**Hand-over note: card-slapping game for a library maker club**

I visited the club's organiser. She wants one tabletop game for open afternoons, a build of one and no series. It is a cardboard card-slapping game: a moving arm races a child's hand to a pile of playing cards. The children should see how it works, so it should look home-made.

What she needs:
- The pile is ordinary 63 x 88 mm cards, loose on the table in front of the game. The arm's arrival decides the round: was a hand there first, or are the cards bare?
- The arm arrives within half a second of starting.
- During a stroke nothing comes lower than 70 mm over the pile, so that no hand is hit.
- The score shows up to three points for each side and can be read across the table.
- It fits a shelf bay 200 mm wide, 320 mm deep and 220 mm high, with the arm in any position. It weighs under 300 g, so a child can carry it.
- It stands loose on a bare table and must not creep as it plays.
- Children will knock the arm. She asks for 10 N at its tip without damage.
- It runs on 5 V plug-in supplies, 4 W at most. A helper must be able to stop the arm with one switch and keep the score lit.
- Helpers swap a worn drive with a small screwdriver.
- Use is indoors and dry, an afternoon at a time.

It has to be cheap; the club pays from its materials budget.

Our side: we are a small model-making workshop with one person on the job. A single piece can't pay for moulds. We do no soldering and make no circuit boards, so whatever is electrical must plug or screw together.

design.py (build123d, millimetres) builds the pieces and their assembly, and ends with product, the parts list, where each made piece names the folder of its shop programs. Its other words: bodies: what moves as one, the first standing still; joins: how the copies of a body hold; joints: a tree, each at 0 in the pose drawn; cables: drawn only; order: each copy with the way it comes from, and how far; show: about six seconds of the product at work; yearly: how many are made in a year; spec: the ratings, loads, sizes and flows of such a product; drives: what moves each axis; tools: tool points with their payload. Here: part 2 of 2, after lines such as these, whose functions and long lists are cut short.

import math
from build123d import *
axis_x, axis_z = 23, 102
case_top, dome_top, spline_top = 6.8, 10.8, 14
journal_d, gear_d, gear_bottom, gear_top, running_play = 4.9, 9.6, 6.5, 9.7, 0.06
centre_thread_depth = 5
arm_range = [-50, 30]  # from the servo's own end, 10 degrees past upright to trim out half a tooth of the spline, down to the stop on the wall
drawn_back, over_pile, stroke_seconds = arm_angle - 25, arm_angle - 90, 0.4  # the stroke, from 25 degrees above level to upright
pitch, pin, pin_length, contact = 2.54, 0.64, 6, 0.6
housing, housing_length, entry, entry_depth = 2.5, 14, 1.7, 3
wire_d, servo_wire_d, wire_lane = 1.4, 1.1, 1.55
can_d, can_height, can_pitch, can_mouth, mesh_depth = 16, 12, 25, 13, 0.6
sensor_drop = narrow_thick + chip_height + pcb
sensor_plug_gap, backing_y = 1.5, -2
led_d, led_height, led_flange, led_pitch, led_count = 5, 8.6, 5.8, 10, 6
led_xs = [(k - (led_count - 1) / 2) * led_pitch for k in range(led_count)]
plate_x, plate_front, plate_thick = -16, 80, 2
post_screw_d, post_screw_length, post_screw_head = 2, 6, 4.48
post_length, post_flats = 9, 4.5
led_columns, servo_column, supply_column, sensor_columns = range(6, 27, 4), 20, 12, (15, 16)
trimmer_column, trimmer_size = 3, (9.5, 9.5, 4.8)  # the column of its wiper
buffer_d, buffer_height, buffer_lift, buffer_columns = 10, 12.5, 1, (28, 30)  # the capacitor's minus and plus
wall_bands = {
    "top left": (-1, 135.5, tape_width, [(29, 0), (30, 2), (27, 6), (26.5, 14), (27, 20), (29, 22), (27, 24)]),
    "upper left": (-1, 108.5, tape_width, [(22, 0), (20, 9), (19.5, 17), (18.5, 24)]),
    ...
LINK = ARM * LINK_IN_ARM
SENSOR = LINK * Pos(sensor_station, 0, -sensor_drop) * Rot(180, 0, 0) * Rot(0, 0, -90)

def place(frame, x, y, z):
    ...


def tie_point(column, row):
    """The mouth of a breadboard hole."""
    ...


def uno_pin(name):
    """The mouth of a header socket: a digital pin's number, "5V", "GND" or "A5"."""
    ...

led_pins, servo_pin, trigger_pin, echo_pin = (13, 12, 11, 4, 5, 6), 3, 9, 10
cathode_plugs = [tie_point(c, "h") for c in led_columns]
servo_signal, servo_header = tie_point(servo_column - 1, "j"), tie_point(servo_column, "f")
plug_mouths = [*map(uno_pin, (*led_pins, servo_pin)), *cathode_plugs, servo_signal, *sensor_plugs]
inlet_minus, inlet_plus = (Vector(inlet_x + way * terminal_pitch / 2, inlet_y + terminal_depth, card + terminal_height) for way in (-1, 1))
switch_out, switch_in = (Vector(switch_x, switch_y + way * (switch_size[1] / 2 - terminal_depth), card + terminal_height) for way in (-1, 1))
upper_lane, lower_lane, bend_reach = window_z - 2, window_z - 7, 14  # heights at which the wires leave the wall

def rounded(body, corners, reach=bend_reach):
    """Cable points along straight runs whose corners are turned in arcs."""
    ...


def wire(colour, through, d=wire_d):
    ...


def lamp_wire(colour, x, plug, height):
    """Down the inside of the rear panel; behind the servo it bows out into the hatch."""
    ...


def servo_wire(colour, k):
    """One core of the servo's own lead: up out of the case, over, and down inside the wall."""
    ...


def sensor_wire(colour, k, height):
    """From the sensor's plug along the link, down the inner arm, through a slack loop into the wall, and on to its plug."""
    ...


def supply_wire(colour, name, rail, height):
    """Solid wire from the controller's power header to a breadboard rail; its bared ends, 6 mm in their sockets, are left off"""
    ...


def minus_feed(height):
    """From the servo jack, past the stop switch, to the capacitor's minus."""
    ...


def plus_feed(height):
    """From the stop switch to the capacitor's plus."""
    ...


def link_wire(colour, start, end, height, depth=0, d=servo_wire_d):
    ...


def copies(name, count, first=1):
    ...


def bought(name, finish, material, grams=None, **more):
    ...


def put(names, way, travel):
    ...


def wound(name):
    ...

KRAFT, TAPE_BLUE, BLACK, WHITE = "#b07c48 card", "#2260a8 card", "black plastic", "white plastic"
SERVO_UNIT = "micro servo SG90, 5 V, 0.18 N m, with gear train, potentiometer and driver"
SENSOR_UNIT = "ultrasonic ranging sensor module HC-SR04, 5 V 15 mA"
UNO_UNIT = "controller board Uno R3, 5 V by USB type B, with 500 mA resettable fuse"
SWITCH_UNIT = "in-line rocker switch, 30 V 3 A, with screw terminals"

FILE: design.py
UP, DOWN, FRONT, REAR, LEFT, RIGHT = (0, 0, 1), (0, 0, -1), (0, -1, 0), (0, 1, 0), (-1, 0, 0), (1, 0, 0)
link_out, link_along = Plane(LINK).z_dir, Plane(LINK).x_dir
band_names = [f"Tape {name}" for name in wall_bands]
foot_tapes = ["Left toe tape", "Right toe tape", "Left heel tape", "Right heel tape"]
plate_tapes = ["Front plate tape", "Rear plate tape", "Side plate tape"]
arm_tapes = ["Tail tape", "Link tape", "Elbow tape"]
leds = copies("Blue LED", 3) + copies("Red LED", 3)
sensor_parts = ["Sensor board-1", *copies("Sensor can", 2), *copies("Sensor mesh", 2), "Sensor crystal-1", *copies("Sensor pin", 4)]
uno_parts = ["Controller board-1", "Controller USB socket-1", "Controller crystal-1", *copies("Controller capacitor", 2)]
plugs = copies("Jumper plug", len(plug_mouths))

product = {
    "name": "Reaction game robot",
    "yearly": 1,
    "pieces": {
        "Base": {"folder": "base", "material": "card", "finish": KRAFT},
        "Gusset": {"folder": "gusset", "material": "card", "finish": KRAFT},
        "Front panel": {"folder": "front_panel", "material": "card", "finish": KRAFT},
        "Rear panel": {"folder": "rear_panel", "material": "card", "finish": KRAFT},
        "Controller plate": {"folder": "controller_plate", "material": "ABS", "finish": "#b5302c plastic"},
        "Servo clamp": {"folder": "servo_clamp", "material": "ABS", "finish": BLACK},
        "Edge stick": {"folder": "edge_stick", "material": "beech", "finish": "beech"},
        "Arm stick": {"folder": "arm_stick", "material": "beech", "finish": "beech"},
        "Link stick": {"folder": "link_stick", "material": "beech", "finish": "beech"},
        "Elbow block": {"folder": "elbow_block", "material": "beech", "finish": "beech"},
        "Elbow brace": {"folder": "elbow_brace", "material": "beech", "finish": "beech"},
        "Sensor backing": {"folder": "sensor_backing", "material": "beech", "finish": "beech"},
        "Arm stop": {"folder": "arm_stop", "material": "beech", "finish": "beech"},
        **{name: bought(f"paper masking tape 24 mm, strip {k}", TAPE_BLUE, "card")
           for k, name in enumerate([*band_names, *foot_tapes, *plate_tapes, "Lamp tape", "Relief tape", *arm_tapes], 1)},
        "Servo case": bought(SERVO_UNIT, "#142a86 plastic", "PC", 8.5),
        "Servo output": bought(SERVO_UNIT, WHITE, "acetal (POM)", 0.5,
                               threads=[{"male": False, "d": 2, "pitch": 0.4, "from": [0, 0, spline_top], "to": [0, 0, spline_top - centre_thread_depth]}]),
        "Servo horn": bought("double-arm horn for a 20-tooth 4.8 mm spline", WHITE, "PA6", 0.4),
        "Horn screw": {"bought": "ISO7045 M2x5"},
        "Ear screw": {"bought": "TAPPING 2x10"},
        "Arm screw": {"bought": "ISO7045 M2x8"},
        "Arm nut": {"bought": "ISO10511 M2"},
        "Sensor board": bought(SENSOR_UNIT, "#1c2433 plastic", "FR4", 3.6),
        "Sensor can": bought(SENSOR_UNIT, "aluminium", "aluminium 5052-H32", 2),
        "Sensor mesh": bought(SENSOR_UNIT, "#241a18 plastic", "PP", 0.1),
        "Sensor crystal": bought(SENSOR_UNIT, "stainless steel", "steel DC01", 0.5),
        "Sensor pin": bought(SENSOR_UNIT, "stainless steel", "brass C260", 0.05),
        "Sensor plug": bought("4-way female jumper plug, 2.54 mm, 3 A", BLACK, "PA6", 0.6),
        "Controller board": bought(UNO_UNIT, "#15181a plastic", "FR4", 20.5),
        "Controller USB socket": bought(UNO_UNIT, "stainless steel", "steel DC01", 3.4),
        "Controller crystal": bought(UNO_UNIT, "stainless steel", "steel DC01", 0.5),
        "Controller capacitor": bought(UNO_UNIT, "aluminium", "aluminium 5052-H32", 0.3),
        "Post": bought("nylon hexagon spacer M2 x 9", WHITE, "PA6",
                       threads=[{"male": False, "d": post_screw_d, "pitch": 0.4, "from": [0, 0, 0], "to": [0, 0, post_length]}]),
        "Post screw": bought("ISO10642 M2x6", WHITE, "PA6"),
        "Board screw": bought("ISO7045 M2x6", WHITE, "PA6"),
        "Breadboard": bought("solderless breadboard, 400 terminals, 1 A, adhesive back", "#e9e4d6 plastic", "ABS", 38),
        "Resistor": bought("resistor 220 ohm 0.25 W", "#cdb287 plastic", "copper", 0.2),
        "Blue LED": bought("5 mm blue LED, 3 V 20 mA", "#0b55a0 plastic", "acrylic", 0.3),
        "Red LED": bought("5 mm red LED, 2 V 20 mA", "#e01414 plastic", "acrylic", 0.3),
        "Lamp socket": bought("2-way female jumper plug, 2.54 mm, 3 A", BLACK, "PA6", 0.3),
        "Servo header": bought("3-pin header, 2.54 mm, 3 A", BLACK, "PA6", 0.2),
        "Servo plug": bought("3-way female JR plug, 2.54 mm, 3 A", BLACK, "PA6", 0.4),
        "Jumper plug": bought("male jumper plug, 2.54 mm, 3 A", BLACK, "PA6", 0.15),
        "Servo capacitor": bought("electrolytic capacitor 1000 uF 10 V, radial, 10 x 12.5", "#1a2a4a plastic", "aluminium 5052-H32", 1.6),
        "Trimmer": bought("breadboard trimmer potentiometer 10 kohm, cross slot, legs 2.54 mm apart", "#2260a8 plastic", "PA6", 0.6),
        "Servo jack": bought("DC barrel jack 5.5 x 2.1 with screw terminals, 3 A", BLACK, "PVC", 6),
        "Stop switch": bought(SWITCH_UNIT, BLACK, "ABS", 5.5),
        "Stop rocker": bought(SWITCH_UNIT, "#c0281e plastic", "ABS", 0.5),
    },
    "bodies": {
        "frame": ["Base-1"],
        "arm": ["Servo output-1", "Servo horn-1", "Horn screw-1", *copies("Arm stick", 2), *copies("Arm screw", 2), *copies("Arm nut", 2),
                "Elbow block-1", "Elbow brace-1", *copies("Link stick", 2), "Sensor backing-1", *sensor_parts, "Sensor plug-1", *[f"{name}-1" for name in arm_tapes]],
    },
    "joins": [
        # Wood glue on card and sticks, hot melt behind sensor, clamp, jack and switch; tapes and breadboard hold by their own adhesive.
        *[[part, "Base-1", "glue"] for part in (*copies("Gusset", 2), "Front panel-1", "Rear panel-1", "Breadboard-1", "Servo jack-1", "Stop switch-1")],
        ["Servo clamp-1", "Front panel-1", "glue"],
        ["Arm stop-1", "Front panel-1", "glue"],
        *[[gusset, panel, "glue"] for gusset in copies("Gusset", 2) for panel in ("Front panel-1", "Rear panel-1")],
        *[[f"Tape {name}-1", part, "glue"] for name, (side, *_) in wall_bands.items() for part in ("Front panel-1", "Rear panel-1", f"Edge stick-{1 if side < 0 else 2}")],
        *[[f"{name}-1", "Base-1", "glue"] for name in foot_tapes + plate_tapes],
        *[[f"{name}-1", gusset, "glue"] for name, gusset in zip(foot_tapes[:2], copies("Gusset", 2))],
        *[[f"{name}-1", "Rear panel-1", "glue"] for name in (*foot_tapes[2:], "Lamp tape")],
        *[[f"{name}-1", "Controller plate-1", "glue"] for name in plate_tapes],
        *[[socket, "Lamp tape-1", "glue"] for socket in copies("Lamp socket", led_count)],
        ["Relief tape-1", "Front panel-1", "glue"],
        *[[lamp, socket, "press"] for lamp, socket in zip(leds, copies("Lamp socket", led_count))],
        *[[plug, "Controller board-1" if mouth.Y > plate_front else "Breadboard-1", "press"] for plug, mouth in zip(plugs, plug_mouths)],
        *[[part, "Breadboard-1", "press"] for part in (*copies("Resistor", led_count), "Servo header-1", "Servo capacitor-1", "Trimmer-1")],
        ["Servo plug-1", "Servo header-1", "press"],
        *[["Sensor plug-1", leg, "press"] for leg in copies("Sensor pin", 4)],
        *[[part, "Controller board-1", "solder"] for part in uno_parts[1:]],
        ["Arm stick-1", "Arm stick-2", "glue"],
        *[[part, stick, "glue"] for part in ("Elbow block-1", "Elbow brace-1") for stick in ("Arm stick-2", *copies("Link stick", 2))],
        *[["Sensor backing-1", part, "glue"] for part in (*copies("Link stick", 2), "Sensor board-1")],
        *[["Tail tape-1", stick, "glue"] for stick in copies("Arm stick", 2)],
        *[["Link tape-1", stick, "glue"] for stick in copies("Link stick", 2)],
        *[["Elbow tape-1", part, "glue"] for part in ("Arm stick-2", "Elbow brace-1")],
    ],
    "joints": [{"name": "swing", "type": "hinge", "on": "frame", "moves": "arm", "at": [axis_x, -gear_top, axis_z], "axis": [0, 1, 0], "range": arm_range}],
    # Peak is the servo's stall torque and speed its unloaded one; no lasting torque is published, so rated is a third of stall.
    "drives": [{"joint": "swing", "by": ["Servo case-1", "Servo output-1"], "rated": 0.06, "peak": 0.18, "speed": 600, "brake": False}],
    "tools": [{"on": "Sensor board-1", "at": list(place(SENSOR, 0, 0, can_height)), "payload_kg": 0.01}],
    # Logic rail, 5 V 0.13 A: from the controller's USB socket, through its resettable fuse (0.5 A) and its 5V and GND pins to the breadboard's rear rails.
    # Servo rail, 5 V, 0.25 A moving and 0.65 A at start or stall: from a short-circuit-proof 5 V 2 A plug-in adapter, through the servo jack (3 A),
    # the stop switch (3 A) and 24 AWG wire (2 A) to the 1000 uF capacitor and the header on the breadboard (1 A). The rails share only their ground.
    # The stop switch cuts the servo's plus and leaves the score lit. The pulses end with each round, after 5 s at most, so a held arm is let go.
    # Servo (H-bridge and potentiometer inside): its own lead to the header, two links to the capacitor, one to the logic's ground, pulse from D3.
    # Ranging module (15 mA), pins GND, Echo, Trig, VCC: brown to ground, yellow to D10, orange from D9, red to plus.
    # Blue lamps (9 mA) from D11 to D13, red lamps (13 mA) from D4 to D6, anodes on the left; each cathode returns through 220 ohms to ground.
    # Trimmer (0.5 mA): ends to the logic's plus and ground, wiper to A5. It shifts the whole stroke by up to 10 degrees either way.
    "cables": [
        supply_wire("#d9c98a", "5V", "plus", 38),
        supply_wire("#c9b25e", "GND", "ground", 35.5),
        *[servo_wire(colour, k) for k, colour in ((-1, "orange"), (0, "red"), (1, "brown"))],
        wire("red", rounded("frame", [inlet_plus, switch_in]), servo_wire_d),
        plus_feed(20),
        minus_feed(20),
        link_wire("red", tie_point(servo_column, "i"), tie_point(buffer_columns[1], "i"), 21),
        link_wire("black", tie_point(servo_column + 1, "i"), tie_point(buffer_columns[0], "i"), 18),
        link_wire("black", tie_point(servo_column + 1, "j"), tie_point(servo_column + 1, "ground"), 20),
        link_wire("red", tie_point(trimmer_column - 1, "i"), tie_point(trimmer_column - 1, "plus"), 20),
        link_wire("black", tie_point(trimmer_column + 1, "j"), tie_point(trimmer_column + 1, "ground"), 20),
        link_wire("#e0cc30", tie_point(trimmer_column, "j"), uno_pin("A5"), 32),
        link_wire("orange", servo_signal, uno_pin(servo_pin), 45, housing_length - entry_depth, wire_d),
        sensor_wire("brown", 0, 44),
        sensor_wire("#e0cc30", 1, 60),
        sensor_wire("orange", 2, 57),
        sensor_wire("red", 3, 42),
        *[lamp_wire("blue" if x < 0 else "red", x - pitch / 2, uno_pin(n), 47 + 1.6 * n) for x, n in zip(led_xs, led_pins)],
        *[lamp_wire("black", x + pitch / 2, plug, upper_lane - 5) for x, plug in zip(led_xs, cathode_plugs)],
    ],
    "order": [
        put(["Base-1"], UP, 10),
        put(copies("Gusset", 2), UP, 10),
        {"group": "front", "steps": [
            put(["Front panel-1"], UP, 10),
            put(["Servo case-1", "Servo output-1"], FRONT, 25),  # its plug and lead go through first
            put(["Servo clamp-1"], REAR, 20),
            put(copies("Ear screw", 2), FRONT, 15),
            put(["Arm stop-1"], FRONT, 20),
        ]},
        put(["@front"], UP, 60),
        {"group": "arm", "steps": [
            put(["Arm stick-1"], FRONT, 10),
            put(["Arm stick-2"], FRONT, 10),
            put(copies("Arm screw", 2), FRONT, 10),
            put(["Servo horn-1"], REAR, 10),  # the two screws place it
            put(copies("Arm nut", 2), REAR, 10),
            put(["Elbow block-1", "Elbow brace-1"], FRONT, 10),
            put(copies("Link stick", 2), link_out, 10),
            put(["Sensor backing-1"], -link_out, 10),
            put(sensor_parts, -link_out, 20),
            {"put": ["Sensor plug-1"], "path": [list(-link_along * (pin_length + 2)), list(link_out * 10)]},
            *[wound(name) for name in arm_tapes],
        ]},
        put(["@arm"], FRONT, 20),
        put(["Horn screw-1"], FRONT, 15),
        put(["Relief tape-1"], REAR, 30),  # over the sensor's wires, threaded through their slot while the wall is still open
        {"group": "rear", "steps": [
            put(["Rear panel-1"], UP, 10),
            put(copies("Lamp socket", led_count), FRONT, 10),
            put(["Lamp tape-1"], FRONT, 10),
            put(leds, UP, 15),
        ]},
        put(["@rear"], UP, 185),  # the plugs of lamps, servo and sensor are passed through its window first
        *[put([f"{name}-1"], way, 25) for name, way in zip(foot_tapes, (LEFT, RIGHT, LEFT, RIGHT))],
        put(["Edge stick-1"], LEFT, 10),
        put([f"{name}-1" for name in band_names[:4]], LEFT, 35),
        put(["Edge stick-2"], RIGHT, 10),
        put([f"{name}-1" for name in band_names[4:]], RIGHT, 35),
        {"group": "plate", "steps": [
            put(["Controller plate-1"], UP, 10),
            put(copies("Post screw", 4), DOWN, 10),
            put(copies("Post", 4), UP, 10),
        ]},
        put(["@plate"], UP, 20),
        put([f"{name}-1" for name in plate_tapes], UP, 20),
        put(uno_parts, UP, 20),
        put(copies("Board screw", 4), UP, 20),
        put(["Breadboard-1"], UP, 60),
        put(["Servo jack-1"], UP, 20),
        put(["Stop switch-1", "Stop rocker-1"], UP, 20),
        put([*copies("Resistor", led_count), "Servo header-1", "Servo capacitor-1", "Trimmer-1"], UP, 15),
        put(["Servo plug-1"], UP, 15),
        *[put([plug], UP, 25) for plug in plugs],
    ],
    # A round: the arm draws back, and after a random wait swings over the pile, which lies 80 mm in front of the wall. It halts there with the sensor
    # looking down, and touches neither cards nor hands. A hand that got to the pile first lights a blue lamp, bare cards a red one.
    # The controller speeds the arm up through half of each stroke and slows it through the other half, so that the loose base stays put.
    "show": [
        {"move": {"swing": drawn_back}, "seconds": 0.7},
        {"move": {"swing": drawn_back}, "seconds": 0.8},
        {"move": {"swing": over_pile}, "seconds": stroke_seconds},
        {"light": True, "seconds": 1},
        {"move": {"swing": drawn_back}, "seconds": 0.9},
        {"move": {"swing": drawn_back}, "seconds": 0.4},
        {"move": {"swing": over_pile}, "seconds": stroke_seconds},
        {"move": {"swing": over_pile}, "seconds": 0.7},
        {"move": {"swing": 0}, "seconds": 0.7},
    ],
    "spec": {
        "grams": 245,
        "volts": 5,
        "watts": 4,
        "loads": [  # the servo at stall, and a player's hand that knocks the arm's tip
            {"joint": "swing", "newton_metres": 0.18},
            {"on": "Sensor backing-1", "newtons": 10, "way": list(-link_out), "at": list(place(SENSOR, 0, backing_y, -sensor_drop))},
        ],
    },
}
